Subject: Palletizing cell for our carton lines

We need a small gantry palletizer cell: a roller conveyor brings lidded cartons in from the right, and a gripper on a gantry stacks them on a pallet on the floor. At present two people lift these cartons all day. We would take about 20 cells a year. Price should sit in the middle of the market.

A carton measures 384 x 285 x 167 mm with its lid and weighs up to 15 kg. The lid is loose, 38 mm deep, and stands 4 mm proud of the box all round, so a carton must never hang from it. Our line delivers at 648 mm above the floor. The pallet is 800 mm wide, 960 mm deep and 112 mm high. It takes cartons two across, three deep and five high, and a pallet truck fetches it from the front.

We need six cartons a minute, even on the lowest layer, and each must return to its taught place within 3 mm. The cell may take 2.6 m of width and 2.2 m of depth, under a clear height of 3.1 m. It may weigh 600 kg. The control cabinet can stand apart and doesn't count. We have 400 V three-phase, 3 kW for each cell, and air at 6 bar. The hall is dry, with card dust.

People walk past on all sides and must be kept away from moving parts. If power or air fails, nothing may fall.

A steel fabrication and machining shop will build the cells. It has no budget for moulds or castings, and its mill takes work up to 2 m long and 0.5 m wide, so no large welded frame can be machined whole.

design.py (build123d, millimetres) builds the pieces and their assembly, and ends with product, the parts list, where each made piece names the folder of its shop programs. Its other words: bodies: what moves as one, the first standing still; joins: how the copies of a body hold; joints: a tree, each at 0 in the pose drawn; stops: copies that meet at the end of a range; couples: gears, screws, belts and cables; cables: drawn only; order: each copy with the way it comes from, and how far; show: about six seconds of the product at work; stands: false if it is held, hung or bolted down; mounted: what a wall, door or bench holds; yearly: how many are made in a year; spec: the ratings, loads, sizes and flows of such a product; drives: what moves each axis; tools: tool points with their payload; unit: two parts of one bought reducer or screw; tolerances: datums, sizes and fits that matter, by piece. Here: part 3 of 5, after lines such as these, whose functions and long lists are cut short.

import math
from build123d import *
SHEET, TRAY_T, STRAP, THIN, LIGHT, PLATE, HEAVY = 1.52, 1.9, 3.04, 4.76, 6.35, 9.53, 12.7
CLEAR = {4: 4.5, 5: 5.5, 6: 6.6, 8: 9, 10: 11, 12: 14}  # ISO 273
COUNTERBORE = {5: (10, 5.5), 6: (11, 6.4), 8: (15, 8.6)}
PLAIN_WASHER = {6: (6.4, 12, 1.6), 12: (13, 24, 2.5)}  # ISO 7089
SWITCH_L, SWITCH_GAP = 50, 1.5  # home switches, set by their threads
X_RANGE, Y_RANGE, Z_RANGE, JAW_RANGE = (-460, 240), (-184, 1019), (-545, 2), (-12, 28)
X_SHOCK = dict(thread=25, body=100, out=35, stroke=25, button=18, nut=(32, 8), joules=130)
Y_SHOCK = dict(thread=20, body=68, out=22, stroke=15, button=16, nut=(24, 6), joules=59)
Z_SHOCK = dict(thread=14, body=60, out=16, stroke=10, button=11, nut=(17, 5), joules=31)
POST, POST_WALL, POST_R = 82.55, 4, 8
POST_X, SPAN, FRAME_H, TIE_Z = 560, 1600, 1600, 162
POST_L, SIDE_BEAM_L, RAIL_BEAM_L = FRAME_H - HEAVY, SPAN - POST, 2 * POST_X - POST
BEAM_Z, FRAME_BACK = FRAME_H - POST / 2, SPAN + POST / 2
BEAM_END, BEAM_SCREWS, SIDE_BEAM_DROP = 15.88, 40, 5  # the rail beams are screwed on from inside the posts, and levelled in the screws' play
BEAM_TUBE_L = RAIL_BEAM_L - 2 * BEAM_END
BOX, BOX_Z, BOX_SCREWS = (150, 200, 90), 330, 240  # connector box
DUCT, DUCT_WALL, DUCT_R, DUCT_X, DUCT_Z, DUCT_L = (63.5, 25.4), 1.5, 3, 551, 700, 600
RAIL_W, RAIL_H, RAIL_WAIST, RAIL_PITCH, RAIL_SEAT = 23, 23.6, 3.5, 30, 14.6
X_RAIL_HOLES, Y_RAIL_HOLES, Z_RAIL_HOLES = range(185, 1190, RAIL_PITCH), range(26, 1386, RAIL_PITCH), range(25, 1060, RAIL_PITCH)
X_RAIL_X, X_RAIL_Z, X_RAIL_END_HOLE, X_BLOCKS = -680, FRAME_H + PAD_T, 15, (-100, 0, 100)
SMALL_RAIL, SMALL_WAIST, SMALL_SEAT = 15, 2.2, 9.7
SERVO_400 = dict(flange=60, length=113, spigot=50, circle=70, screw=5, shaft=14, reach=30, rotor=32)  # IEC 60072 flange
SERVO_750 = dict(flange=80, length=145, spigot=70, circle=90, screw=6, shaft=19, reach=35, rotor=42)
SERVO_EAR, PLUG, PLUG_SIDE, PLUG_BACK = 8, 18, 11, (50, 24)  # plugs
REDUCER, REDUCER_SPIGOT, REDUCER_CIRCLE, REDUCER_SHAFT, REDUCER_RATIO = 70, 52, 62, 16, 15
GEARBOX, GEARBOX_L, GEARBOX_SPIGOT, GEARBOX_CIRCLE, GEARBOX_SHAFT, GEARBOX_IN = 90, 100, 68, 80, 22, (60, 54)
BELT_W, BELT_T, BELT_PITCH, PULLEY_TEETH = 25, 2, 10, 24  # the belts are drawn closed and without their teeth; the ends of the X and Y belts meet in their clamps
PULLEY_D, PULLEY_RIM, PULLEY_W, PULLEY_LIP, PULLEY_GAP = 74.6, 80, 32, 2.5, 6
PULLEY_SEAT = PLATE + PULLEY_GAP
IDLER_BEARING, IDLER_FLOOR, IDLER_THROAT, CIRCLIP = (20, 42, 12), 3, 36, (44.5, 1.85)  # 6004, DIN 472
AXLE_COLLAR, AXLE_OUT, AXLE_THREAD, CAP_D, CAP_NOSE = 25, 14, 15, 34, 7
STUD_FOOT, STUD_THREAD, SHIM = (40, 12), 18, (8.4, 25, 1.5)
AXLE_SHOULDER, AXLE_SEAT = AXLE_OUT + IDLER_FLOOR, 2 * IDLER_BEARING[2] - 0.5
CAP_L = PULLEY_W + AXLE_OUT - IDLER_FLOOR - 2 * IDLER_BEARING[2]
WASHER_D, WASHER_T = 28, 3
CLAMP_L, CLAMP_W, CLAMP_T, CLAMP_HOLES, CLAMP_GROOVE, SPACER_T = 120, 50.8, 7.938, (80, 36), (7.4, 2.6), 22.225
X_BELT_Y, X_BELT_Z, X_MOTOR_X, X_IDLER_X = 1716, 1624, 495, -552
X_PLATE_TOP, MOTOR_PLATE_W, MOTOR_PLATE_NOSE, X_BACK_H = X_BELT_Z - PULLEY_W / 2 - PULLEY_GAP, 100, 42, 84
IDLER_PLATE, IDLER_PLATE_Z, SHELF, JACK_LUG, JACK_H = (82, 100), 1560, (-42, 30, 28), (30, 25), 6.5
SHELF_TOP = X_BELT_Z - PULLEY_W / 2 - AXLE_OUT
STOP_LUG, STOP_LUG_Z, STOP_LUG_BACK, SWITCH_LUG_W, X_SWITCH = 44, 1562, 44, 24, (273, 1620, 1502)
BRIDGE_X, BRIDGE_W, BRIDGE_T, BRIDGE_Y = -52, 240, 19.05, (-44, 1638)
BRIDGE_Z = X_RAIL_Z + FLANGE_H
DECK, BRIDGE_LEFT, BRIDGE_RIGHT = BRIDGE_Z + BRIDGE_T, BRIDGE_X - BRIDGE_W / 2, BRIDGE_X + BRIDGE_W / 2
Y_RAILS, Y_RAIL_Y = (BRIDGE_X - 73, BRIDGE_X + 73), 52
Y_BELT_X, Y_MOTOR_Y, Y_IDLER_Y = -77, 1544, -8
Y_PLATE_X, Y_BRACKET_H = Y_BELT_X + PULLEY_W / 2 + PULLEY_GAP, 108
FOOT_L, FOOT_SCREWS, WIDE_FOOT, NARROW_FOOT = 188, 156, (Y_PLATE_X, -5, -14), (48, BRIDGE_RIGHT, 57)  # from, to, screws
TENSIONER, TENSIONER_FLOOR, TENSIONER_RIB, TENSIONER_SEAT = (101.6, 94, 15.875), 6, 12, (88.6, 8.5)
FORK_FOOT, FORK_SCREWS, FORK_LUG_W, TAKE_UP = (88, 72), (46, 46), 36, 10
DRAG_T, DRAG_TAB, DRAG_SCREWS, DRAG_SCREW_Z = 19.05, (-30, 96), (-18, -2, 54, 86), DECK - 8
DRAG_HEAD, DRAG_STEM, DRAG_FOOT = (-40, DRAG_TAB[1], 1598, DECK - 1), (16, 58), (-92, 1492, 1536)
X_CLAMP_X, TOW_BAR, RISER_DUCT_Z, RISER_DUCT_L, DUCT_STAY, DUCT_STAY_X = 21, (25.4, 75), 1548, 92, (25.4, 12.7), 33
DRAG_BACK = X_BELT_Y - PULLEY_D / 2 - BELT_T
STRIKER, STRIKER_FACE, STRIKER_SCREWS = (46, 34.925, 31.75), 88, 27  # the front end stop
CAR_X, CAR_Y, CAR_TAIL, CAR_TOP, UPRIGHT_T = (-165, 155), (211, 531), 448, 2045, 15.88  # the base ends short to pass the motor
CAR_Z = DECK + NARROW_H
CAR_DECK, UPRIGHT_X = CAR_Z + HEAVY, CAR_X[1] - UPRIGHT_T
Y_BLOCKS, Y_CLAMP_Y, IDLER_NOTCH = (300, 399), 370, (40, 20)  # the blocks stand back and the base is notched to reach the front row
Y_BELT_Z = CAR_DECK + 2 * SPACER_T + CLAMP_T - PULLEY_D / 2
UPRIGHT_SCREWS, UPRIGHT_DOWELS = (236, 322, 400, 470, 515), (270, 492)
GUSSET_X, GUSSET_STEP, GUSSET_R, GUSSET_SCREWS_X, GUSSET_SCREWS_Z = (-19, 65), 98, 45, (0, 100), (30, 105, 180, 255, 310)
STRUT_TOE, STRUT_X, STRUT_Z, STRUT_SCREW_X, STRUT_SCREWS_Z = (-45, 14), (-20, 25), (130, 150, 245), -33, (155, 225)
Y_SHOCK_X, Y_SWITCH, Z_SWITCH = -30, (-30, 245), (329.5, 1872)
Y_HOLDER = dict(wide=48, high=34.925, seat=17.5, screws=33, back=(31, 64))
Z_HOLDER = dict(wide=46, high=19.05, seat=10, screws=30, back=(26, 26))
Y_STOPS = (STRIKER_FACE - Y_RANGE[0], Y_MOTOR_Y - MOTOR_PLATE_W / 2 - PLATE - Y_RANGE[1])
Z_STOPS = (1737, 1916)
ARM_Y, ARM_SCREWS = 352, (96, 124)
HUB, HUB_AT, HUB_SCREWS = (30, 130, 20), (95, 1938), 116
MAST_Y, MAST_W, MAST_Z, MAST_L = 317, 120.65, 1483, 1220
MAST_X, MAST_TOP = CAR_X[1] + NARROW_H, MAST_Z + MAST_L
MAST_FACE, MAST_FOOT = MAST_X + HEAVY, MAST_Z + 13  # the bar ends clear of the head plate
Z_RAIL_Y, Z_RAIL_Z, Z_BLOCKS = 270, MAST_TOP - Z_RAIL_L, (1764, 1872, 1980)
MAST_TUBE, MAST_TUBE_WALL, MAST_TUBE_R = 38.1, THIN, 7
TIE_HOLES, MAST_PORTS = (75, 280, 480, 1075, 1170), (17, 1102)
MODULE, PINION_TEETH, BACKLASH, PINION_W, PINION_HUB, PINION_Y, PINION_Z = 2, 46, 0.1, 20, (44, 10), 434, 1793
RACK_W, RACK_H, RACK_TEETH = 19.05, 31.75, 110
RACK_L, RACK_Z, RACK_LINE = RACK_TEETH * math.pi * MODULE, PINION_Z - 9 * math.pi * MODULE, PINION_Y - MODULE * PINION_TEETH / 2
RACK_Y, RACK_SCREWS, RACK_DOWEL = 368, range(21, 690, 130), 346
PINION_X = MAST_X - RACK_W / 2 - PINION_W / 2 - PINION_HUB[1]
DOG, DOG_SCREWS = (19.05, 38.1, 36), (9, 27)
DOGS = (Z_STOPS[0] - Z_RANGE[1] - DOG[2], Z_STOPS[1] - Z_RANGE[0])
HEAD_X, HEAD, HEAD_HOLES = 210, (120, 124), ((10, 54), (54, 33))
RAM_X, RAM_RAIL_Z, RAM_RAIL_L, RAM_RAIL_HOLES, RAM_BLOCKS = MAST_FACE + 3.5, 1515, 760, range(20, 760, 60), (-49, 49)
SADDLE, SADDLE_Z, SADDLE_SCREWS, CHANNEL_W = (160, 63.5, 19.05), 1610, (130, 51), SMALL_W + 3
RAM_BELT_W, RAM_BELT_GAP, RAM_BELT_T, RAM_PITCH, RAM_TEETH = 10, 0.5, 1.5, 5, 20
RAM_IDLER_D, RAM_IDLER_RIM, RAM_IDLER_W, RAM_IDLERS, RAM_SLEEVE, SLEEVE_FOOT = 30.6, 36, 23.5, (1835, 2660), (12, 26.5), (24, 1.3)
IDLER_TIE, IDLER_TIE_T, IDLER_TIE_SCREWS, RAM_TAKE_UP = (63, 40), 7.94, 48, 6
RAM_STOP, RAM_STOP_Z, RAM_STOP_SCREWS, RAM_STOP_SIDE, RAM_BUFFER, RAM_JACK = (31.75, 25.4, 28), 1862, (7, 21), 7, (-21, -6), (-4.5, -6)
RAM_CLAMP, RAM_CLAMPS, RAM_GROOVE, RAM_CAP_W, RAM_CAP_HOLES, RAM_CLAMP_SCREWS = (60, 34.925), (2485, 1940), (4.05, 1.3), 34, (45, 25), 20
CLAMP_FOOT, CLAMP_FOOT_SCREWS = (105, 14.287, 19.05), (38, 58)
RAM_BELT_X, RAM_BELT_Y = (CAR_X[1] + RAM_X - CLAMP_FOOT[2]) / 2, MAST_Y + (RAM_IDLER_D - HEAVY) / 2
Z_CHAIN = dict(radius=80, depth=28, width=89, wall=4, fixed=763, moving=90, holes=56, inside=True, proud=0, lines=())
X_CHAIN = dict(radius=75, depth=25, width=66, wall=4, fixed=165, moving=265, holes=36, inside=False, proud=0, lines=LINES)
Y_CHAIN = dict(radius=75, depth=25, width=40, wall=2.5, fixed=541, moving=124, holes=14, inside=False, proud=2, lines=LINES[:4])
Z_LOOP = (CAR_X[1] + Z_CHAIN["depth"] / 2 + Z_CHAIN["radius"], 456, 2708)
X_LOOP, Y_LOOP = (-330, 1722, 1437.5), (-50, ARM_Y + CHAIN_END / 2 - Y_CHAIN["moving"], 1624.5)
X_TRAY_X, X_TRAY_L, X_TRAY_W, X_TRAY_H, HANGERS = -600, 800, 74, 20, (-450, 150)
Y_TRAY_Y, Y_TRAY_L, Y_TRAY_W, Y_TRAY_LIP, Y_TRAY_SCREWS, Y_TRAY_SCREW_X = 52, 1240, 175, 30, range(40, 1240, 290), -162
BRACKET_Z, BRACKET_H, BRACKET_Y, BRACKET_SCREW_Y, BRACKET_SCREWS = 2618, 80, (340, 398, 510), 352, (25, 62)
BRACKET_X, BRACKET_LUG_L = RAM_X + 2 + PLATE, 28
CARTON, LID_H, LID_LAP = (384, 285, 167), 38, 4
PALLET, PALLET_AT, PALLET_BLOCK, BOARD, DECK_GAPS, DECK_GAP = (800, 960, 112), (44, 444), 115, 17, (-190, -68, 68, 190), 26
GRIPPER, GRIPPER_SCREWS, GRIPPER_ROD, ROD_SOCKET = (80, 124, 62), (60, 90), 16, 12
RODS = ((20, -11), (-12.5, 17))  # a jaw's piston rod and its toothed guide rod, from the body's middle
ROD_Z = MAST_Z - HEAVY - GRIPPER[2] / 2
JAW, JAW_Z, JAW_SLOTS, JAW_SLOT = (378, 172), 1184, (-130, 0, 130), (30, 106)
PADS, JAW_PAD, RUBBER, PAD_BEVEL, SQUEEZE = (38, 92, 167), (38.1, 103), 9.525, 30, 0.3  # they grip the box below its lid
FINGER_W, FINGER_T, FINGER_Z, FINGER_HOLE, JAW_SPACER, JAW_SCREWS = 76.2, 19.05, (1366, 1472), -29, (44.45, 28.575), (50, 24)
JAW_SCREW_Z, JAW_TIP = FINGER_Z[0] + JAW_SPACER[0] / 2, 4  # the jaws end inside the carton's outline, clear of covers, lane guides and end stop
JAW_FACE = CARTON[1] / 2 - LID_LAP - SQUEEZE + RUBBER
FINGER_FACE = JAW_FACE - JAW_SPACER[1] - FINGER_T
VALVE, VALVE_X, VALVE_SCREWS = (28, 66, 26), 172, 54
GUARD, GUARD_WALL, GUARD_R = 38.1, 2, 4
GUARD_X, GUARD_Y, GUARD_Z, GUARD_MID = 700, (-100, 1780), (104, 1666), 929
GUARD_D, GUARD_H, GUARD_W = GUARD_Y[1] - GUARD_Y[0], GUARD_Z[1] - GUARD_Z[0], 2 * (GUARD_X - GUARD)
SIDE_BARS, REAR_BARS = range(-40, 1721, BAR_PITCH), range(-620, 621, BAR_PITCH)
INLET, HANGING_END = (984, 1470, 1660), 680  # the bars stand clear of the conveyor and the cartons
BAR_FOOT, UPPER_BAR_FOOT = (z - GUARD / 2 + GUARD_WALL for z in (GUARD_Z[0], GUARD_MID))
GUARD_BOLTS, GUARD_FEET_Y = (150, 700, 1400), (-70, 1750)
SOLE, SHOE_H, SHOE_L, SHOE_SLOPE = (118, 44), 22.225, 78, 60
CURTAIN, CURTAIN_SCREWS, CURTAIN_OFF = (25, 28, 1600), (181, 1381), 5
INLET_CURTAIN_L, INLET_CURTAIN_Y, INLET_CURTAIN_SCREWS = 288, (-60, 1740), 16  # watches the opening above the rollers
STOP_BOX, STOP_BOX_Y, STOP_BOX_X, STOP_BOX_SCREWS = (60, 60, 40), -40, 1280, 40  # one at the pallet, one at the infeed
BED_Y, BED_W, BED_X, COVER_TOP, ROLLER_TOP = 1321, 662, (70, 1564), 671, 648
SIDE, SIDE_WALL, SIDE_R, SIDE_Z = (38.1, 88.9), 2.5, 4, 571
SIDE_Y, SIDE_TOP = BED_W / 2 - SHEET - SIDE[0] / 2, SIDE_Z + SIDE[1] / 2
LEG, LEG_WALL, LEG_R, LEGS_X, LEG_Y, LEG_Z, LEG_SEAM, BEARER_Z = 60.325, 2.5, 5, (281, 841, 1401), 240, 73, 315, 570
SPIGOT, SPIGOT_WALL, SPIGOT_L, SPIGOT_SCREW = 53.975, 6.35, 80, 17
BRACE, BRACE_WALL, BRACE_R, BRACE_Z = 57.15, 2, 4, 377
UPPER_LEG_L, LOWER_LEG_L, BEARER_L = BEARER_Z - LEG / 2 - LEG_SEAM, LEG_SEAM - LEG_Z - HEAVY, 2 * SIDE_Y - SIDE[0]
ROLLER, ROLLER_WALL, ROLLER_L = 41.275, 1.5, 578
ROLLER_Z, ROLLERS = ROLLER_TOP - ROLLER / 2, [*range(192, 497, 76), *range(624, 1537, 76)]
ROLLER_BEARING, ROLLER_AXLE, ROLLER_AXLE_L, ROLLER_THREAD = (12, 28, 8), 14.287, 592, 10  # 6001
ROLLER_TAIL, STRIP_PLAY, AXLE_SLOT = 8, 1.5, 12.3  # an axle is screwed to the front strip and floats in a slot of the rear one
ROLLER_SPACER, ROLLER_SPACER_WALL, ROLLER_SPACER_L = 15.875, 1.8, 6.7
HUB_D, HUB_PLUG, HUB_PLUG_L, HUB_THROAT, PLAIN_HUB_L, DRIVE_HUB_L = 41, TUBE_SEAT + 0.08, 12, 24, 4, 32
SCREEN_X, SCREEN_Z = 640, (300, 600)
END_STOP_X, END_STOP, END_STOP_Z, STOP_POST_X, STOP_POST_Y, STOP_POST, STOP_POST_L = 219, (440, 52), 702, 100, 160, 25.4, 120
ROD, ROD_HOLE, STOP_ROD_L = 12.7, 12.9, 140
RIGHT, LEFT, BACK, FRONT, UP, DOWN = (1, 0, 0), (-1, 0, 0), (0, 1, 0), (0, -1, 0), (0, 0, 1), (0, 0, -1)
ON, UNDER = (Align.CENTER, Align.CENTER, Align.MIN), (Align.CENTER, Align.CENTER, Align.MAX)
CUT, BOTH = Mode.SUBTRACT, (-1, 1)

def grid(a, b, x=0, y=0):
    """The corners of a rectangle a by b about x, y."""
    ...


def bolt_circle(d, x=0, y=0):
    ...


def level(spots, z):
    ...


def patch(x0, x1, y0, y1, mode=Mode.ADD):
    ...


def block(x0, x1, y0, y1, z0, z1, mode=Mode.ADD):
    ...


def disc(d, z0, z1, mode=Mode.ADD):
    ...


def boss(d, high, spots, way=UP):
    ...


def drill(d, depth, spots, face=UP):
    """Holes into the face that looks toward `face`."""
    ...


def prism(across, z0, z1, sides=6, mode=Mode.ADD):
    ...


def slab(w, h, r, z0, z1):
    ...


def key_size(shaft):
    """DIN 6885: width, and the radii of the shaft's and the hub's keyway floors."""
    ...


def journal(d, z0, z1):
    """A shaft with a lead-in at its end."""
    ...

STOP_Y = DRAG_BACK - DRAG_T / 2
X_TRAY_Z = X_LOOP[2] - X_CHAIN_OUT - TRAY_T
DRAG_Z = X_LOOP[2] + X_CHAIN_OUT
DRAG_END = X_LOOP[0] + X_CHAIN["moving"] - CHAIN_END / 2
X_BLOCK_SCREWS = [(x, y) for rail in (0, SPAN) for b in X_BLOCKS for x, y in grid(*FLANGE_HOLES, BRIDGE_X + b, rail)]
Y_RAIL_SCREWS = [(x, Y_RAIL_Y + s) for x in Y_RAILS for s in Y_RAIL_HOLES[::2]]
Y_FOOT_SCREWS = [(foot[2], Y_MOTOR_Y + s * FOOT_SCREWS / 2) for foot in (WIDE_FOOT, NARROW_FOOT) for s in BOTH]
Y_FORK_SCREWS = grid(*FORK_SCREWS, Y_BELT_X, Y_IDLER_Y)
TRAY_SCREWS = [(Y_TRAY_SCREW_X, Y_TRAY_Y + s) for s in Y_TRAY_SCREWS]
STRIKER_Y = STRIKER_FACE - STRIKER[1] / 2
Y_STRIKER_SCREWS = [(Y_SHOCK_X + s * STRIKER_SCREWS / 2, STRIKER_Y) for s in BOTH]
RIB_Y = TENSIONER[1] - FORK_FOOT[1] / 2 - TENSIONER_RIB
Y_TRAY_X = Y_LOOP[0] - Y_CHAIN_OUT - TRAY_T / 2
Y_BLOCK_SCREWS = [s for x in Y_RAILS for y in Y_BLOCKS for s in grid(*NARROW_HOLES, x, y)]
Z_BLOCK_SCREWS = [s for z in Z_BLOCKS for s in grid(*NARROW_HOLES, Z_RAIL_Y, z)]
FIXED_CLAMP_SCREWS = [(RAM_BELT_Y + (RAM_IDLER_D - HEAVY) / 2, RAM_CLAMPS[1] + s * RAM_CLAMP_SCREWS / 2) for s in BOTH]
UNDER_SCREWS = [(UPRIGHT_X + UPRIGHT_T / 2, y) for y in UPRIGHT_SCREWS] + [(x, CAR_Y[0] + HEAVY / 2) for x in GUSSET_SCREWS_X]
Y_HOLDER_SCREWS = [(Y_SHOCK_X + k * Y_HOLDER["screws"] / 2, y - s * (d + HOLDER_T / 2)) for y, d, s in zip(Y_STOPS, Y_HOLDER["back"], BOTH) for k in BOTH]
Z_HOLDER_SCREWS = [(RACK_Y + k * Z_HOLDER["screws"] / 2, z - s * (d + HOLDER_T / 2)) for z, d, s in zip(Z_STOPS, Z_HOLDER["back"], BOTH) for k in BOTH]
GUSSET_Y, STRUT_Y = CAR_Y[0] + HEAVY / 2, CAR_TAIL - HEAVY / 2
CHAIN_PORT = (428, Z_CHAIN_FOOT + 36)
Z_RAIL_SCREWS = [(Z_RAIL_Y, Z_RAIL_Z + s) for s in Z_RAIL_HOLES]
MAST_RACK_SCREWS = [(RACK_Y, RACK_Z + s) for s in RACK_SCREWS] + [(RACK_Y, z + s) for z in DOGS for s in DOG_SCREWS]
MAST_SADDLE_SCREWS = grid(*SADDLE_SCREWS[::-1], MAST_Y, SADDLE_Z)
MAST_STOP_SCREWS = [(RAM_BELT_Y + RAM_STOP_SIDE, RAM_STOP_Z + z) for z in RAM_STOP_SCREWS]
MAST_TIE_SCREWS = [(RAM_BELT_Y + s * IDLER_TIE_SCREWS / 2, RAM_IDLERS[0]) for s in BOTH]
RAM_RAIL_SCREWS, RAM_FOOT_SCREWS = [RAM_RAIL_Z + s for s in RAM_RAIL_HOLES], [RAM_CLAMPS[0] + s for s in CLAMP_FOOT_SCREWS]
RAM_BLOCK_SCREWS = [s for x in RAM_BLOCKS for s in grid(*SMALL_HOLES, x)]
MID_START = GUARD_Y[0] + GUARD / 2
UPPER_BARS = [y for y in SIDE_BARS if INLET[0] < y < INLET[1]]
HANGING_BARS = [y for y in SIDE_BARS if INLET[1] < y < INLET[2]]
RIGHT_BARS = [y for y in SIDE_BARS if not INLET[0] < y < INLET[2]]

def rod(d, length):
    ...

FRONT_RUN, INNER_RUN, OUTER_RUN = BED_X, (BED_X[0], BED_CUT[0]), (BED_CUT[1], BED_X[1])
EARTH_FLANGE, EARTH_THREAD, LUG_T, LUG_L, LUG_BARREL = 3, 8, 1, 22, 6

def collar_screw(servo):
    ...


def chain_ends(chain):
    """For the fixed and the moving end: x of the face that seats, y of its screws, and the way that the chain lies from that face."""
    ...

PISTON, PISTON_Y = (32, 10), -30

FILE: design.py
SYNC_D, SYNC_PITCH_D, SYNC_L = 8.8, 10, 20  # the pinion between the two guide rods, without its teeth


def make_gripper_body():
    (piston_x, piston_z), (_, rack_z) = RODS
    with BuildPart() as p:
        Box(*GRIPPER)
        for s in BOTH:
            block(s * GRIPPER[0] / 2, s * (GRIPPER[0] / 2 - 3), -GRIPPER[1] / 2, GRIPPER[1] / 2, 1, 7, CUT)  # switch groove
            drill(GRIPPER_ROD + 0.05, GRIPPER[1], [(s * x, GRIPPER[1] / 2, z) for x, z in RODS], BACK)
            drill(PISTON[0], PISTON[1] + JAW_RANGE[1] - JAW_RANGE[0], [(s * piston_x, s * (PISTON_Y + JAW_RANGE[0]), piston_z)], (0, -s, 0))
        disc(SYNC_D + 0.08, rack_z - SYNC_L / 2 - 0.1, rack_z + SYNC_L / 2 + 0.1, CUT)
        drill(6, 14, level(grid(*GRIPPER_SCREWS), GRIPPER[2] / 2))
    return p.part


def make_gripper_pinion():
    return rod(SYNC_D, SYNC_L)


def make_gripper_rod(piston):
    """From the finger's inner face."""
    with BuildPart() as p:
        journal(GRIPPER_ROD - 0.03, -FINGER_FACE - 40, ROD_SOCKET)
        if piston:
            disc(PISTON[0] - 0.1, -FINGER_FACE - PISTON_Y - PISTON[1], -FINGER_FACE - PISTON_Y)
        drill(8, 16, [(0, 0, ROD_SOCKET)])
    return p.part


def make_valve():
    with BuildPart() as p:
        slab(*VALVE[:2], 2, 0, 6)
        slab(VALVE[0], VALVE_SCREWS - 12, 2, 0, VALVE[2])
        drill(CLEAR[5], 6, [(0, s * VALVE_SCREWS / 2, 6) for s in BOTH])
    return p.part


HUB_PORTS, SOCKET_H = (-36, -12, 12, 36), 10


def make_sensor_hub():
    with BuildPart() as p:
        slab(*HUB[:2], 4, 0, 6)
        slab(HUB[0], HUB_SCREWS - 14, 4, 0, HUB[2])
        boss(14, SOCKET_H, [(0, y, HUB[2]) for y in HUB_PORTS])  # M12 plugs
        drill(CLEAR[5], 6, [(0, s * HUB_SCREWS / 2, 6) for s in BOTH])
    return p.part


def make_switch():
    with BuildPart() as p:
        disc(8, 0, SWITCH_L - 8)
        disc(6.5, 0, SWITCH_L)
    return p.part


TOP_GLANDS = [(x, 20) for x in range(-55, 56, 22)] + [(x, 44) for x in (-33, -11, 11)]
LOW_GLANDS = [(x, 60) for x in range(-55, 56, 22)] + [(x, 30) for x in (-22, 22, 44, -44, 0)]


def make_connector_box():
    w, h, deep = BOX
    with BuildPart() as p:
        slab(w, h, 6, 0, deep)
        block(3 - w / 2, w / 2 - 3, 3 - h / 2, h / 2 - 3, 3, deep - 3, CUT)
        slab(30, BOX_SCREWS + 20, 4, 0, 3)
        drill(CLEAR[6], 3, [(0, s * BOX_SCREWS / 2, 3) for s in BOTH])
        boss(16, SOCKET_H, [(-x, h / 2, z) for x, z in TOP_GLANDS], BACK)
        boss(16, SOCKET_H, [(-x, -h / 2, z) for x, z in LOW_GLANDS], FRONT)
        for s in BOTH:
            block(w / 2, w / 2 + 25, s * 8, s * 90, 25, 68)  # keyed sockets for the cabinet's power and signal leads
        boss(14, 20, [(-w / 2, 0, 60)], LEFT)  # air coupling
    return p.part


def make_light_curtain():
    with BuildPart() as p:
        slab(*CURTAIN[:2], 3, 0, CURTAIN[2])
        block(CURTAIN[0] / 2 - 1, CURTAIN[0] / 2, -7, 7, 20, CURTAIN[2] - 20, CUT)  # window
        drill(5, 10, [(-CURTAIN[0] / 2, 0, z + GUARD / 2) for z in CURTAIN_SCREWS], LEFT)
    return p.part


INLET_CURTAIN_THREADS = [(0, CURTAIN[1] / 2, s * INLET_CURTAIN_SCREWS / 2) for s in BOTH]


def make_inlet_curtain():
    """Hangs from the mid rail, by either side."""
    foot = GUARD / 2 - INLET_CURTAIN_L
    with BuildPart() as p:
        slab(*CURTAIN[:2], 3, foot, GUARD / 2)
        block(CURTAIN[0] / 2 - 1, CURTAIN[0] / 2, -7, 7, foot + 12, -GUARD / 2, CUT)  # window
        drill(5, CURTAIN[1], INLET_CURTAIN_THREADS, BACK)
    return p.part


def make_stop_button():
    with BuildPart() as p:
        slab(*STOP_BOX[:2], 6, 0, STOP_BOX[2])
        disc(22, 0, STOP_BOX[2] + 8)
        disc(40, STOP_BOX[2] + 8, STOP_BOX[2] + 18)
        fillet(p.edges().group_by(Axis.Z)[-1], 6)
        drill(5, 10, [(s * STOP_BOX_SCREWS / 2, 0, 0) for s in BOTH], DOWN)
    return p.part


def make_levelling_foot():
    with BuildPart() as p:
        with BuildSketch():
            Polygon((-28, -17), (-11, -60), (11, -60), (28, -17), align=None)
            with Locations((0, -55)):
                Circle(13)
                Circle(CLEAR[10] / 2, mode=CUT)
        extrude(amount=4)
        disc(66, 0, 12)
        with Locations((0, 0, 12)):
            Cone(33, 14, 18, align=ON)
        prism(17, 30, 40)
        disc(16, 40, 120)
    return p.part


def make_knob():
    with BuildPart() as p:
        disc(8, 0, 18)
        disc(18, 18, 28)
        with BuildSketch(Plane.XY.offset(24)):
            SlotOverall(60, 20)
        extrude(amount=12)
        fillet(p.edges().group_by(Axis.Z)[-1], 3)
    return p.part


SENSOR_SOCKET, SENSOR_EAR = 30, 14


def make_carton_sensor():
    with BuildPart() as p:
        slab(38, 44, 6, -38, 12)
        disc(26, -42, -38)  # lens
        boss(12, 10, [(0, -9, 12), (0, 9, 12)])
        block(-11, 11, 22, 62, -SENSOR_EAR, SENSOR_EAR)
        drill(ROD_HOLE, 62 - SENSOR_SOCKET, [(0, 62, 0)], BACK)
        drill(6, SENSOR_EAR, [(0, 46, SENSOR_EAR)])
    return p.part


def make_carton():
    long, wide, high = CARTON
    with BuildPart() as p:
        with BuildSketch(Plane.XZ):
            patch(-long / 2, long / 2, high - LID_H, high)
            with Locations((0, high - LID_H + 7)):
                Trapezoid(long - 130, 14, 30, mode=CUT)  # finger cut-outs in the lid
        extrude(amount=wide / 2, both=True)
        Box(long - 2 * LID_LAP, wide - 2 * LID_LAP, high, align=ON)
        block(long / 2 - 2 * LID_LAP, long / 2, -50, 50, 48, 96, CUT)  # label pocket
    return p.part


def make_pallet():
    w, long, high = PALLET
    with BuildPart() as p:
        with GridLocations((w - PALLET_BLOCK) / 2, 0, 3, 1):
            Box(PALLET_BLOCK, long, BOARD, align=ON)
        with GridLocations((w - PALLET_BLOCK) / 2, (long - PALLET_BLOCK) / 2, 3, 3):
            Box(PALLET_BLOCK, PALLET_BLOCK, high - 2 * BOARD, align=ON)
        with Locations((0, 0, high - 2 * BOARD)), GridLocations(0, (long - PALLET_BLOCK) / 2, 1, 3):
            Box(w, PALLET_BLOCK, BOARD, align=ON)
        block(-w / 2, w / 2, -long / 2, long / 2, high - BOARD, high)
        with Locations(*[(x, 0, high) for x in DECK_GAPS]):
            Box(DECK_GAP, long, BOARD, align=UNDER, mode=CUT)
    return p.part


# ================================================================ places
AT = {}


def at(x, y, z, up=UP, along=None):
    """A place whose own Z points to `up` and whose own X to `along`."""
    return Plane((x, y, z), x_dir=along or (BACK if up[0] else RIGHT), z_dir=up).location


def place(piece, *places):
    """Notes where copies of a piece stand, and gives their names."""
    known = AT.setdefault(piece, [])
    known += places
    return [f"{piece}-{k + 1}" for k in range(len(known) - len(places), len(known))]


def screws(size, spots, up=UP, kind="Screw", frame=Location()):
    return place(f"{kind} {size}", *[frame * at(*s, up) for s in spots])


def where(copy):
    piece, _, number = copy.rpartition("-")
    return AT[piece][int(number) - 1]


def shaft_end(seat, shaft, length):
    """Key, washer and screw that hold a wheel against a shaft's shoulder."""
    w, floor, _ = key_size(shaft)
    return dict(key=place(f"Key {w}x{w}", seat * Pos(floor, 0, 15)), washer=place("Shaft washer", seat * Pos(0, 0, length)),
                end_screw=screws("M6x16", [(0, 0, length + WASHER_T)], frame=seat))


def belt_drive(face):
    flange, seat = face * Pos(0, 0, -REDUCER), face * Pos(0, 0, PULLEY_SEAT)
    return dict(case=place("Reducer", face), output=place("Reducer output", face), hub=place("Reducer input", flange),
                motor=place("Travel servo", flange), rotor=place("Travel servo rotor", flange), wheel=place("Pulley", seat), hub_screw=screws("M4x12", [collar_screw(SERVO_400)], BACK, frame=flange),
                motor_screws=screws("M5x16", level(bolt_circle(SERVO_400["circle"]), -SERVO_EAR), DOWN, frame=flange),
                screws=screws("M5x20", level(bolt_circle(REDUCER_CIRCLE), PLATE), frame=face), **shaft_end(seat, REDUCER_SHAFT, PULLEY_W))


def idler_set(foot, axle):
    rings = [foot * Pos(0, 0, AXLE_SHOULDER + k * IDLER_BEARING[2]) for k in range(3)]
    return dict(axle=place(axle, foot), wheel=place("Idler", foot * Pos(0, 0, AXLE_OUT)), clip=place("Circlip", rings[2]),
                inner=place("Idler bearing inner ring", *rings[:2]), outer=place("Idler bearing outer ring", *rings[:2]),
                cap=place("Idler cap", rings[2] * at(0, 0, CAP_L, DOWN)))


def shock_set(axis, shock, tips, back):
    """Absorbers with their buttons at `tips`, and lock nuts on the faces that lie `back` behind them."""
    faces = [tip * Pos(0, 0, -d) for tip, d in zip(tips, back)]
    return place(f"{axis} shock absorber", *tips), place(f"Absorber nut M{shock['thread']}", *[face * Rot(0, 0, 30) for face in faces]), faces


def chain_set(piece, chain, frame, sizes):
    ends = [screws(size, [(x + 4 * way, y, s * chain["holes"] / 2) for s in BOTH], (way, 0, 0), "Button screw", frame)
            for size, (x, y, way) in zip(sizes, chain_ends(chain))]
    return place(piece, frame), *ends


def chain_nuts(end_screws, sheet):
    return place("Nylon nut M4", *[where(s) * at(0, 0, -4 - sheet, DOWN) for s in end_screws])


def earth_point(spot):
    return dict(stud=place("Earth stud", spot), lug=place("Earth lug", spot * Pos(0, 0, EARTH_FLANGE)), nut=place("Nut M6", spot * Pos(0, 0, EARTH_FLANGE + LUG_T)))


# frame
CORNERS = [(s * POST_X, y) for y in (0, SPAN) for s in BOTH]
base_plates = place("Base plate", *[at(x, y, 0) for x, y in CORNERS])
posts = place("Post", *[at(x, y, HEAVY) for x, y in CORNERS[:3]]) + place("Feed post", at(*CORNERS[3], HEAVY))
side_beams = place("Side beam", *[at(s * POST_X, POST / 2, z, BACK, LEFT) for s in BOTH for z in (TIE_Z, BEAM_Z - SIDE_BEAM_DROP)])
rail_beams = place("Rail beam", *[at(0, y, BEAM_Z, RIGHT) for y in (0, SPAN)])
beam_ends = place("Beam end plate", *[at(s * BEAM_TUBE_L / 2, y, BEAM_Z, (s, 0, 0)) for y in (0, SPAN) for s in BOTH])
BEAM_SCREW_ROWS = [[at(s * (RAIL_BEAM_L / 2 + POST_WALL), y + k * BEAM_SCREWS / 2, BEAM_Z + row * BEAM_SCREWS / 2, (s, 0, 0)) for y in (0, SPAN) for k in BOTH] for row in BOTH for s in BOTH]
beam_washers = [place("Washer M12", *row) for row in BEAM_SCREW_ROWS]

beam_screws = [place("Screw M12x25", *[spot * Pos(0, 0, PLAIN_WASHER[12][2]) for spot in row]) for row in BEAM_SCREW_ROWS]
rail_pads = place("Front rail pad", at(0, 0, FRAME_H)) + place("Rail pad", at(0, SPAN, FRAME_H))
duct = place("Cable duct", at(DUCT_X, FRAME_BACK + DUCT[1] / 2, DUCT_Z))
duct_grommets = place("Duct grommet", where(duct[0]) * at(0, 0, 0, DOWN), where(duct[0]) * Pos(0, 0, DUCT_L))
back_plate = place("Motor back plate", at(X_MOTOR_X, FRAME_BACK, X_PLATE_TOP + 4 - X_BACK_H / 2, BACK))
x_plate = place("X motor plate", at(X_MOTOR_X, X_BELT_Y, X_PLATE_TOP - PLATE))
x_gussets = place("X gusset", *[at(X_MOTOR_X + s * (MOTOR_PLATE_W + PLATE) / 2 - PLATE / 2, FRAME_BACK + PLATE, X_PLATE_TOP + 4, RIGHT) for s in BOTH])
idler_plate = place("Idler plate", at(-POST_X, FRAME_BACK, IDLER_PLATE_Z + IDLER_PLATE[1] / 2, BACK))
shelf = place("Idler shelf", at(X_IDLER_X, X_BELT_Y, SHELF_TOP - HEAVY))
jack_lug = place("Jack lug", at(X_IDLER_X + SHELF[1], X_BELT_Y, SHELF_TOP, RIGHT))
X_STOPS = [at(x + travel, STOP_Y, STOP_LUG_Z, (-s, 0, 0)) for x, travel, s in zip(DRAG_STEM, X_RANGE, BOTH)]
x_shocks, x_shock_nuts, X_LUG_FACES = shock_set("X", X_SHOCK, X_STOPS, [STOP_LUG_BACK] * 2)
stop_lugs = place("Stop lug", *[face * Pos(0, 0, -HEAVY) for face in X_LUG_FACES])
switch_lug = place("Switch lug", at(*X_SWITCH, BACK, UP))
x_switch = place("Home switch", at(X_SWITCH[0], DRAG_BACK - DRAG_T - SWITCH_GAP, X_SWITCH[2], FRONT))  # it sees the drag plate's foot
x_switch_nut = place("Switch nut", at(*X_SWITCH, FRONT))
hangers = place("Tray hanger", *[at(x, SPAN, FRAME_H - POST, RIGHT) for x in HANGERS])
x_tray = place("X tray", at(X_TRAY_X, X_LOOP[1], X_TRAY_Z))
connector_box = place("Connector box", at(POST_X, FRAME_BACK, BOX_Z, BACK, LEFT))
box_screws = screws("M5x16", [(POST_X, FRAME_BACK + 3, BOX_Z + s * BOX_SCREWS / 2) for s in BOTH], BACK)
box_nuts = place("Rivet nut", *[where(s) * Pos(0, 0, -3) for s in box_screws])
frame_earth = earth_point(at(POST_X, FRAME_BACK, 90, BACK, UP))
x_rails = place("X rail", *[at(X_RAIL_X, y, X_RAIL_Z) for y in (0, SPAN)])
x_rail_screws = screws("M6x25", [(X_RAIL_X + s, y, X_RAIL_Z + RAIL_SEAT) for y in (0, SPAN) for s in X_RAIL_HOLES[::2]])
x_drive = belt_drive(at(X_MOTOR_X, X_BELT_Y, X_PLATE_TOP - PLATE, UP, LEFT))
x_idler = idler_set(at(X_IDLER_X, X_BELT_Y, SHELF_TOP), "Idler stud")
stud_washer = place("Washer M12", at(X_IDLER_X, X_BELT_Y, SHELF_TOP - HEAVY, DOWN))
stud_screw = place("Screw M12x30", where(stud_washer[0]) * Pos(0, 0, PLAIN_WASHER[12][2]))
x_cap_screw = screws("M8x30", [(X_IDLER_X, X_BELT_Y, SHELF_TOP + PULLEY_W + 2 * AXLE_OUT)])
x_jack = screws("M5x30", [(X_IDLER_X + STUD_FOOT[0] / 2 + 30, X_BELT_Y, SHELF_TOP + JACK_H)], RIGHT, "Set screw")
x_jack_nut = place("Lock nut M5", where(jack_lug[0]) * Pos(0, JACK_H, PLATE))
x_belt = place("X belt", at((X_MOTOR_X + X_IDLER_X) / 2, X_BELT_Y, X_BELT_Z))
x_chain, x_chain_fixed, x_chain_moving = chain_set("X energy chain", X_CHAIN, at(*X_LOOP, FRONT, UP), ("M4x12", "M4x10"))
x_chain_nuts = chain_nuts(x_chain_fixed, TRAY_T)

# bridge
x_blocks = place("Flange guide block", *[at(BRIDGE_X + x, y, X_RAIL_Z) for x in X_BLOCKS for y in (0, SPAN)])
bridge_plate = place("Bridge plate", at(0, 0, BRIDGE_Z))
bridge_screws = screws("M8x20", level(X_BLOCK_SCREWS, DECK - COUNTERBORE[8][1]))
y_rails = place("Y rail", *[at(x, Y_RAIL_Y, DECK, UP, BACK) for x in Y_RAILS])
y_rail_screws = screws("M6x25", level(Y_RAIL_SCREWS, DECK + RAIL_SEAT))
drag_plate = place("Drag plate", at(0, DRAG_BACK, X_BELT_Z, FRONT))
tow_bar = place("Tow bar", at(DRAG_END, DRAG_BACK, DRAG_Z))
duct_stay = place("Duct stay", at(DUCT_STAY_X, DRAG_BACK, STOP_LUG_Z + 10, BACK))
riser_duct = place("Riser duct", at(X_CLAMP_X, X_BELT_Y, RISER_DUCT_Z))
riser_grommets = place("Duct grommet", where(riser_duct[0]) * at(0, 0, 0, DOWN), where(riser_duct[0]) * Pos(0, 0, RISER_DUCT_L))
drag_screws = screws("M8x35", [(x, DRAG_BACK, DRAG_SCREW_Z) for x in DRAG_SCREWS], BACK)
X_CLAMP_BACK = DRAG_BACK + BELT_T + CLAMP_T
x_clamp = place("Belt clamp", at(X_CLAMP_X, X_CLAMP_BACK, X_BELT_Z, FRONT))
x_clamp_screws = screws("M5x25", [(x, X_CLAMP_BACK, z) for x, z in grid(*CLAMP_HOLES, X_CLAMP_X, X_BELT_Z)], BACK)
y_feet = place("Wide bracket foot", at(WIDE_FOOT[2], Y_MOTOR_Y, DECK)) + place("Narrow bracket foot", at(NARROW_FOOT[2], Y_MOTOR_Y, DECK))
y_plate = place("Y motor plate", at(Y_PLATE_X, Y_MOTOR_Y, Y_BELT_Z, RIGHT))
y_gussets = place("Y gusset", *[at(Y_PLATE_X, Y_MOTOR_Y + s * (MOTOR_PLATE_W + PLATE) / 2 + PLATE / 2, DECK + PLATE, FRONT) for s in BOTH])
y_foot_screws = screws("M6x20", level(Y_FOOT_SCREWS, DECK + PLATE))
y_drive = belt_drive(at(Y_PLATE_X + PLATE, Y_MOTOR_Y, Y_BELT_Z, LEFT))
FORK_GAP, FORK_Z = PULLEY_W / 2 + AXLE_OUT, DECK + TENSIONER_FLOOR
tensioner = place("Tensioner base", at(Y_BELT_X, Y_IDLER_Y, DECK))
fork_foot = place("Fork foot", at(Y_BELT_X, Y_IDLER_Y, FORK_Z))
fork_lugs = place("Fork lug", *[at(x, Y_IDLER_Y, Y_BELT_Z, RIGHT) for x in (Y_BELT_X - FORK_GAP - PLATE, Y_BELT_X + FORK_GAP + SHIM[2])])
fork_screws = screws("M6x25", level(Y_FORK_SCREWS, FORK_Z + LIGHT))
y_jack = screws("M5x30", [(Y_BELT_X, Y_IDLER_Y + FORK_FOOT[1] / 2 + 30, FORK_Z + LIGHT / 2)], BACK, "Set screw")
y_jack_nut = place("Lock nut M5", at(Y_BELT_X, Y_IDLER_Y + RIB_Y + TENSIONER_RIB, FORK_Z + LIGHT / 2, BACK))
y_idler = idler_set(at(Y_BELT_X - FORK_GAP, Y_IDLER_Y, Y_BELT_Z, RIGHT), "Idler axle")
fork_shim = place("Shim", at(Y_BELT_X + FORK_GAP, Y_IDLER_Y, Y_BELT_Z, RIGHT))
y_axle_screw = screws("M8x20", [(Y_BELT_X - FORK_GAP - PLATE, Y_IDLER_Y, Y_BELT_Z)], LEFT)
y_cap_screw = screws("M8x40", [(Y_BELT_X + FORK_GAP + SHIM[2] + PLATE, Y_IDLER_Y, Y_BELT_Z)], RIGHT)
striker = place("Striker", at(Y_SHOCK_X, STRIKER_Y, DECK))
striker_screws = screws("M8x40", level(Y_STRIKER_SCREWS, DECK + STRIKER[2] - COUNTERBORE[8][1]))
y_belt = place("Y belt", at(Y_BELT_X, (Y_MOTOR_Y + Y_IDLER_Y) / 2, Y_BELT_Z, RIGHT))
y_tray = place("Y tray", at(Y_TRAY_X, Y_TRAY_Y, BRIDGE_Z, UP, BACK))
y_tray_screws = screws("M5x10", level(TRAY_SCREWS, BRIDGE_Z - TRAY_T), DOWN, "Button screw")
y_chain, y_chain_fixed, y_chain_moving = chain_set("Y energy chain", Y_CHAIN, at(*Y_LOOP, DOWN), ("M4x12", "M4x10"))
y_chain_nuts = chain_nuts(y_chain_fixed, TRAY_T)

# carriage
y_blocks = place("Guide block", *[at(x, y, DECK, UP, BACK) for y in Y_BLOCKS for x in Y_RAILS])
car_base = place("Carriage base", at(0, 0, CAR_Z))
car_screws = screws("M6x20", level(Y_BLOCK_SCREWS, CAR_DECK))
Z_FACE = at(UPRIGHT_X, PINION_Y, PINION_Z, RIGHT)
upright = place("Carriage upright", Z_FACE)
upright_dowels = place("Dowel", *[at(UPRIGHT_X + UPRIGHT_T / 2, y, CAR_Z) for y in UPRIGHT_DOWELS])
gusset = place("Carriage gusset", at(0, GUSSET_Y + HEAVY / 2, CAR_DECK, FRONT))
under_screws = screws("M6x25", level(UNDER_SCREWS, CAR_Z), DOWN)
gusset_screws = screws("M6x25", [(CAR_X[1], GUSSET_Y, CAR_DECK + z) for z in GUSSET_SCREWS_Z], RIGHT)
strut = place("Carriage strut", at(0, STRUT_Y + HEAVY / 2, CAR_DECK, FRONT))
strut_screws = screws("M6x20", [(CAR_X[1] - COUNTERBORE[6][1], STRUT_Y, CAR_DECK + z) for z in STRUT_SCREWS_Z], RIGHT)
toe_screw = screws("M6x25", [(STRUT_SCREW_X, STRUT_Y, CAR_DECK + STRUT_TOE[1])])
chain_arm = place("Chain arm", at(0, ARM_Y + HEAVY / 2, CAR_Z, FRONT))
arm_screws = screws("M6x25", [(x, ARM_Y, CAR_DECK) for x in ARM_SCREWS])
y_shocks, y_shock_nuts, Y_HOLDER_AT = shock_set("Y", Y_SHOCK, [at(Y_SHOCK_X, y, CAR_Z - Y_HOLDER["seat"], (0, s, 0), DOWN) for y, s in zip(Y_STOPS, BOTH)], Y_HOLDER["back"])
z_shocks, z_shock_nuts, Z_HOLDER_AT = shock_set("Z", Z_SHOCK, [at(CAR_X[1] + Z_HOLDER["seat"], RACK_Y, z, (0, 0, s)) for z, s in zip(Z_STOPS, BOTH)], Z_HOLDER["back"])
y_holders, z_holders = place("Y shock holder", *Y_HOLDER_AT), place("Z shock holder", *Z_HOLDER_AT)
y_holder_screws = screws("M6x40", level(Y_HOLDER_SCREWS, CAR_Z - Y_HOLDER["high"] + COUNTERBORE[6][1]), DOWN)
z_holder_screws = screws("M6x25", [(CAR_X[1] + Z_HOLDER["high"] - COUNTERBORE[6][1], y, z) for y, z in Z_HOLDER_SCREWS], RIGHT)
Y_CAP_Z = Y_BELT_Z + PULLEY_D / 2 + BELT_T
y_spacers = place("Clamp spacer", *[at(Y_BELT_X, Y_CLAMP_Y, CAR_DECK + k * SPACER_T, UP, BACK) for k in range(2)])
y_clamp = place("Belt clamp", at(Y_BELT_X, Y_CLAMP_Y, CAR_DECK + 2 * SPACER_T, UP, BACK))
y_clamp_cap = place("Clamp cap", at(Y_BELT_X, Y_CLAMP_Y, Y_CAP_Z, UP, BACK))
y_clamp_screws = screws("M5x70", level(grid(*CLAMP_HOLES[::-1], Y_BELT_X, Y_CLAMP_Y), Y_CAP_Z + THIN))
Z_FLANGE, Z_SEAT = at(UPRIGHT_X - GEARBOX_IN[1], PINION_Y - GEARBOX_IN[0], PINION_Z, BACK, LEFT), at(PINION_X, PINION_Y, PINION_Z, RIGHT)
z_drive = dict(case=place("Lift gearbox", Z_FACE), output=place("Lift gearbox output", Z_FACE), hub=place("Lift gearbox input", Z_FLANGE),
               motor=place("Lift servo", Z_FLANGE), rotor=place("Lift servo rotor", Z_FLANGE), wheel=place("Pinion", Z_SEAT), hub_screw=screws("M4x12", [collar_screw(SERVO_750)], BACK, frame=Z_FLANGE),
               motor_screws=screws("M6x20", level(bolt_circle(SERVO_750["circle"]), -SERVO_EAR), DOWN, frame=Z_FLANGE),
               screws=screws("M6x25", level(bolt_circle(GEARBOX_CIRCLE), UPRIGHT_T), frame=Z_FACE), **shaft_end(Z_SEAT, GEARBOX_SHAFT, PINION_HUB[1] + PINION_W))
z_blocks = place("Guide block", *[at(MAST_X, Z_RAIL_Y, z, LEFT, UP) for z in Z_BLOCKS])
z_block_washers = place("Washer M6", *[at(UPRIGHT_X, y, z, LEFT) for y, z in Z_BLOCK_SCREWS])
z_block_screws = screws("M6x25", [(UPRIGHT_X - PLAIN_WASHER[6][2], y, z) for y, z in Z_BLOCK_SCREWS], LEFT)
upright_grommet = place("Grommet", at(UPRIGHT_X, *CHAIN_PORT, LEFT))
sensor_hub = place("Sensor hub", at(HUB_AT[0], CAR_Y[0] + HEAVY, HUB_AT[1], BACK, LEFT))
hub_screws = screws("M5x16", [(HUB_AT[0], CAR_Y[0] + HEAVY + 6, HUB_AT[1] + s * HUB_SCREWS / 2) for s in BOTH], BACK)
# The Y switch sees the striker and the Z switch the ram stop, about 27 and 20 before the shock absorber touches.
y_switch, y_switch_nut = place("Home switch", at(*Y_SWITCH, DECK + STRIKER[2] + SWITCH_GAP)), place("Switch nut", at(*Y_SWITCH, CAR_DECK))
z_switch, z_switch_nut = place("Home switch", at(MAST_X - RAM_STOP[0] - SWITCH_GAP, *Z_SWITCH, LEFT)), place("Switch nut", at(UPRIGHT_X, *Z_SWITCH, LEFT))
z_chain, z_chain_fixed, z_chain_moving = chain_set("Z energy chain", Z_CHAIN, at(*Z_LOOP, FRONT), ("M4x10", "M4x14"))
z_chain_nuts = chain_nuts(z_chain_moving, STRAP)

# mast
mast_bar = place("Mast bar", at(MAST_X, MAST_Y, MAST_FOOT, RIGHT))
z_rail = place("Z rail", at(MAST_X, Z_RAIL_Y, Z_RAIL_Z, LEFT, UP))
z_rail_screws = screws("M6x25", [(MAST_X - RAIL_SEAT, y, z) for y, z in Z_RAIL_SCREWS], LEFT)
rack = place("Rack", at(MAST_X - RACK_W / 2, RACK_LINE, RACK_Z))
rack_dowel = place("Dowel", at(MAST_FACE, RACK_Y, RACK_Z + RACK_DOWEL, LEFT))
dogs = place("Stop dog", *[at(MAST_X - DOG[1] / 2, RACK_Y, z) for z in DOGS])
rack_screws = screws("M6x16", [(MAST_FACE - COUNTERBORE[6][1], y, z) for y, z in MAST_RACK_SCREWS + MAST_STOP_SCREWS], RIGHT)
SADDLE_AT = at(MAST_X - SADDLE[2], MAST_Y, SADDLE_Z, RIGHT, UP)
saddle = place("Saddle", SADDLE_AT)
saddle_screws = screws("M6x30", [(MAST_X - SADDLE[2], y, z) for y, z in MAST_SADDLE_SCREWS], LEFT)
ram_blocks = place("Ram guide block", *[at(RAM_X, MAST_Y, SADDLE_Z + z, LEFT, UP) for z in RAM_BLOCKS])
ram_block_screws = screws("M4x12", level(RAM_BLOCK_SCREWS, 0), DOWN, frame=SADDLE_AT)
# The lower idler slides on its tie and tensions the belts; the upper one carries the ram and is screwed to the bar.
idler_tie, idler_spacer = (place(name, at(MAST_X, RAM_BELT_Y, z, LEFT)) for name, z in zip(("Idler tie", "Idler spacer"), RAM_IDLERS))
tie_washers = place("Washer M6", *[at(MAST_X - IDLER_TIE_T, y, z, LEFT) for y, z in MAST_TIE_SCREWS])
tie_screws = place("Screw M6x20", *[where(washer) * Pos(0, 0, PLAIN_WASHER[6][2]) for washer in tie_washers])
ram_sleeves = place("Ram idler sleeve", *[where(seat) * Pos(0, 0, IDLER_TIE_T) for seat in idler_tie + idler_spacer])
ram_idlers = place("Ram idler", *[at(RAM_BELT_X, RAM_BELT_Y, z, LEFT) for z in RAM_IDLERS])
ram_idler_screws = [place(name, where(sleeve) * Pos(0, 0, RAM_SLEEVE[1]))[0] for name, sleeve in zip(("Button screw M8x35", "Screw M8x45"), ram_sleeves)]
ram_belts = place("Ram belt", *[at(RAM_BELT_X + s * (RAM_BELT_W + RAM_BELT_GAP) / 2, RAM_BELT_Y, sum(RAM_IDLERS) / 2, LEFT, UP) for s in BOTH])
RAM_STOP_AT = at(MAST_X, RAM_BELT_Y, RAM_STOP_Z)
ram_stop, ram_buffer = place("Ram stop", RAM_STOP_AT), place("Buffer", RAM_STOP_AT * Pos(*RAM_BUFFER, RAM_STOP[2]))
ram_jack = screws("M5x40", [(*RAM_JACK, RAM_IDLERS[0] + IDLER_TIE[1] / 2 + 40 - RAM_STOP_Z)], UP, "Set screw", RAM_STOP_AT)
ram_jack_nut = place("Lock nut M5", RAM_STOP_AT * at(*RAM_JACK, RAM_STOP[2], UP, BACK))


def ram_clamp_set(side, z):
    seat, cap = at(RAM_BELT_X, RAM_BELT_Y + side * (RAM_IDLER_D / 2 - HEAVY), z, (0, side, 0), UP), HEAVY + RAM_BELT_T
    return dict(clamp=place("Ram belt clamp", seat), cap=place("Ram clamp cap", seat * Pos(0, 0, cap)), screws=screws("M4x12", level(grid(*RAM_CAP_HOLES), cap + STRAP), frame=seat))


# One run of each belt is clamped to the carriage and the other to the ram.
moving_clamp, fixed_clamp = (ram_clamp_set(side, z) for side, z in zip(BOTH, RAM_CLAMPS))
fixed_clamp_screws = screws("M5x25", [(UPRIGHT_X, y, z) for y, z in FIXED_CLAMP_SCREWS], LEFT)

# ram and gripper
mast_tube = place("Mast tube", at(RAM_X + MAST_TUBE / 2, MAST_Y, MAST_Z))
tube_grommets = place("Grommet", at(RAM_X, MAST_Y, MAST_Z + MAST_PORTS[0], LEFT), at(RAM_X + MAST_TUBE / 2, MAST_Y + MAST_TUBE / 2, MAST_Z + MAST_PORTS[1], BACK))
ram_rail = place("Ram rail", at(RAM_X, MAST_Y, RAM_RAIL_Z, LEFT, UP))
ram_rail_screws = screws("M4x16", [(RAM_X - SMALL_SEAT, MAST_Y, z) for z in RAM_RAIL_SCREWS], LEFT)
clamp_foot = place("Clamp foot", at(RAM_X - CLAMP_FOOT[2], MAST_Y, RAM_CLAMPS[0], RIGHT, UP))
moving_clamp_screws = screws("M5x25", [(RAM_X - COUNTERBORE[5][1], MAST_Y, RAM_CLAMPS[0] + s * RAM_CLAMP_SCREWS / 2) for s in BOTH], RIGHT)
clamp_foot_screws = screws("M5x25", [(RAM_X - CLAMP_FOOT[2], MAST_Y, z) for z in RAM_FOOT_SCREWS], LEFT)
bracket_lug = place("Bracket lug", at(BRACKET_X - PLATE, MAST_Y + MAST_TUBE / 2, BRACKET_Z, RIGHT))
chain_bracket = place("Chain bracket", at(BRACKET_X, 0, BRACKET_Z, RIGHT, DOWN))
bracket_screws = screws("M6x12", [(BRACKET_X + STRAP, BRACKET_SCREW_Y, BRACKET_Z + z) for z in BRACKET_SCREWS], RIGHT)
head_plate = place("Head plate", at(HEAD_X, MAST_Y, MAST_Z - HEAVY))
gripper = place("Gripper body", at(HEAD_X, MAST_Y, ROD_Z))
sync_pinion = place("Gripper pinion", at(HEAD_X, MAST_Y, ROD_Z + RODS[1][1] - SYNC_L / 2))
gripper_screws = screws("M6x25", level(grid(*GRIPPER_SCREWS, HEAD_X, MAST_Y), MAST_Z))
valve = place("Valve", at(VALVE_X, MAST_Y, MAST_Z))
valve_screws = screws("M5x16", [(VALVE_X, MAST_Y + s * VALVE_SCREWS / 2, MAST_Z + 6) for s in BOTH])


def jaw_set(side):
    def out(far, z):
        return at(HEAD_X, MAST_Y + side * far, z, (0, side, 0), (-side, 0, 0))

    finger = out(FINGER_FACE, ROD_Z)
    return dict(piston=place("Gripper piston rod", finger * Pos(*RODS[0])), guide=place("Gripper guide rod", finger * Pos(*RODS[1])),
                finger=place("Finger", finger), rod_screws=screws("M8x20", level(RODS, FINGER_T), frame=finger),
                spacer=place("Jaw spacer", out(FINGER_FACE + FINGER_T, JAW_SCREW_Z)), jaw=place("Jaw", out(JAW_FACE, JAW_Z)),
                pads=place("Jaw pad", *[out(JAW_FACE, JAW_Z) * at(s * x, JAW_TIP, 0, BACK) for s in BOTH for x in PADS]),
                screws=screws("M6x55", level(grid(*JAW_SCREWS), PLATE), frame=out(JAW_FACE, JAW_SCREW_Z)))


jaws = [jaw_set(side) for side in BOTH]


# guard
GUARD_OUT, GUARD_IN = GUARD_X + GUARD / 2, GUARD_X - GUARD / 2


def corner_spots(side, x):
    return [at(side * x, GUARD_Y[1], GUARD_Z[0] + z, (side, 0, 0)) for z in GUARD_BOLTS]


def side_panel(side, bottom, mid, bars):
    x = side * GUARD_X
    front = at(x, GUARD_Y[0], GUARD_Z[side > 0], (0, 0, -side), (-side, 0, 0))
    return dict(bottom=place(bottom, at(x, GUARD_Y[0], GUARD_Z[0], BACK, LEFT)), top=place("Guard side rail", at(x, GUARD_Y[0], GUARD_Z[1], BACK, RIGHT)),
                ends=place("Guard front upright", front) + place("Guard corner upright", at(x, GUARD_Y[1], GUARD_Z[0], UP, LEFT)),
                mid=place(mid, at(x, MID_START, GUARD_MID, BACK, LEFT)), bars=place("Guard bar", *[at(x, y, BAR_FOOT) for y in bars]),
                sleeves=place("Bolt sleeve", *corner_spots(side, GUARD_IN)), legs=place("Guard leg", *[at(x, y, LIGHT + SHOE_H) for y in GUARD_FEET_Y]),
                shoes=place("Guard shoe", *[at(x, y, LIGHT + SHOE_H / 2) for y in GUARD_FEET_Y]), soles=place("Guard sole", *[at(x, y, 0) for y in GUARD_FEET_Y]))


left_panel = side_panel(-1, "Guard side rail", "Left mid rail", SIDE_BARS)
right_panel = side_panel(1, "Inlet bottom rail", "Right mid rail", RIGHT_BARS)
right_panel["short"] = place("Upper bar", *[at(GUARD_X, y, UPPER_BAR_FOOT) for y in UPPER_BARS]) + place("Hanging bar", *[at(GUARD_X, y, HANGING_END) for y in HANGING_BARS])
right_panel["low"] = place("Lower bar", at(GUARD_X, INLET[0], BAR_FOOT))
rear_panel = dict(bottom=place("Guard rear rail", at(-GUARD_W / 2, GUARD_Y[1], GUARD_Z[0], RIGHT)), top=place("Guard rear rail", at(-GUARD_W / 2, GUARD_Y[1], GUARD_Z[1], RIGHT, FRONT)),
                  ends=place("Guard rear upright", *[at(s * GUARD_W / 2, GUARD_Y[1], GUARD_Z[0], UP, (0, s, 0)) for s in BOTH]),
                  sleeves=place("Rear bolt sleeve", *[spot for s in BOTH for spot in corner_spots(s, GUARD_IN - GUARD)]),
                  mid=place("Rear mid rail", at((GUARD - GUARD_W) / 2, GUARD_Y[1], GUARD_MID, RIGHT)), bars=place("Rear guard bar", *[at(x, GUARD_Y[1], BAR_FOOT) for x in REAR_BARS]))
guard_bolts = [place("Screw M8x90", *corner_spots(s, GUARD_OUT)) for s in BOTH]
guard_earth = earth_point(at(GUARD_W / 2, GUARD_Y[1] - GUARD / 2, 160, FRONT, LEFT))
guard_nuts = [place("Nylon nut M8", *[at(s * (GUARD_IN - GUARD), GUARD_Y[1], GUARD_Z[0] + z, (-s, 0, 0)) for z in GUARD_BOLTS]) for s in BOTH]
curtains = [place(name, at(s * (GUARD_IN - CURTAIN[0] / 2), GUARD_Y[0] - CURTAIN_OFF, GUARD_Z[0] - GUARD / 2, UP, (-s, 0, 0)))[0]
            for s, name in zip(BOTH, ("Light curtain sender", "Light curtain receiver"))]
curtain_screws = [screws("M5x10", [(s * (GUARD_IN + GUARD_WALL), GUARD_Y[0] - CURTAIN_OFF, GUARD_Z[0] + z) for z in CURTAIN_SCREWS], (s, 0, 0), "Button screw") for s in BOTH]
inlet_curtains = [place(name, at(GUARD_IN - CURTAIN[1] / 2, y, GUARD_MID, UP, (0, -s, 0)))[0] for s, y, name in zip(BOTH, INLET_CURTAIN_Y, ("Inlet curtain sender", "Inlet curtain receiver"))]
inlet_screws = screws("M5x12", [(GUARD_IN + GUARD_WALL, y, GUARD_MID + s * INLET_CURTAIN_SCREWS / 2) for y in INLET_CURTAIN_Y for s in BOTH], RIGHT, "Button screw")
stop_button = place("Emergency stop button", at(-GUARD_OUT, STOP_BOX_Y, GUARD_MID, LEFT))
button_screws = screws("M5x10", [(GUARD_WALL - GUARD_OUT, STOP_BOX_Y + s * STOP_BOX_SCREWS / 2, GUARD_MID) for s in BOTH], RIGHT, "Button screw")

# conveyor
RUNS = (("Front", FRONT_RUN, -1), ("Inner", INNER_RUN, 1), ("Outer", OUTER_RUN, 1))
side_frames = [place(f"{name} side frame", at(run[0], BED_Y + s * SIDE_Y, SIDE_Z, RIGHT))[0] for name, run, s in RUNS]
strips = [place(f"{name} axle strip", at(run[0], BED_Y + s * (ROLLER_AXLE_L + THIN) / 2 + THIN / 2 + STRIP_PLAY * (s > 0), SIDE_TOP, FRONT))[0] for name, run, s in RUNS]
end_plates = place("Frame end plate", *[at(BED_X[1], BED_Y + s * SIDE_Y, SIDE_Z, RIGHT) for s in BOTH])

bearers = place("Bearer", *[at(x, BED_Y - BEARER_L / 2, BEARER_Z, BACK, LEFT) for x in (STOP_POST_X, *LEGS_X)])
LEGS = [(x, BED_Y + s * LEG_Y) for x in LEGS_X for s in BOTH]
upper_legs = place("Upper leg", *[at(x, y, LEG_SEAM) for x, y in LEGS])
lower_legs = place("Lower leg", *[at(x, y, LEG_Z + HEAVY) for x, y in LEGS])
leg_plates = place("Leg plate", *[at(x, y, LEG_Z) for x, y in LEGS])
spigots = place("Leg spigot", *[at(x + LEG_WALL + (SPIGOT - LEG) / 2, y, LEG_SEAM) for x, y in LEGS])
spigot_screws = [screws("M6x10", [(x - LEG / 2, y, LEG_SEAM + s * SPIGOT_SCREW) for x, y in LEGS], LEFT) for s in BOTH]
feet = place("Levelling foot", *[at(x, y, 0, UP, RIGHT if y < BED_Y else LEFT) for x, y in LEGS])
foot_nuts = place("Lock nut M16", *[at(x, y, LEG_Z - 8) for x, y in LEGS])
long_braces = place("Long brace", *[at(x + LEG / 2, BED_Y - LEG_Y, BRACE_Z, RIGHT) for x in LEGS_X[:2]])
centre_braces = place("Centre brace", *[at(x + BRACE / 2, BED_Y, BRACE_Z, RIGHT) for x in LEGS_X[:2]])
cross_braces = place("Cross brace", *[at(x, BED_Y - LEG_Y + LEG / 2, BRACE_Z, BACK, LEFT) for x in LEGS_X])
screen = place("Inlet screen", at(SCREEN_X, BED_Y, BRACE_Z, RIGHT))
ROLLER_FRONT = BED_Y - ROLLER_L / 2


def roller_set(x):
    ends = [at(x, BED_Y + s * ROLLER_L / 2, ROLLER_Z, (0, -s, 0)) for s in BOTH]
    return dict(tube=place("Roller tube", ends[0] * Pos(0, 0, DRIVE_HUB_L)), hubs=place("Drive hub", ends[0]) + place("Plain hub", ends[1]),
                outer=place("Roller bearing outer ring", *ends), inner=place("Roller bearing inner ring", *ends), axle=place("Roller axle", at(x, BED_Y, ROLLER_Z, BACK)),
                spacer=place("Roller spacer", ends[0] * Pos(0, 0, -ROLLER_SPACER_L)))


rollers = {f"roller {k + 1}": roller_set(x) for k, x in enumerate(ROLLERS)}
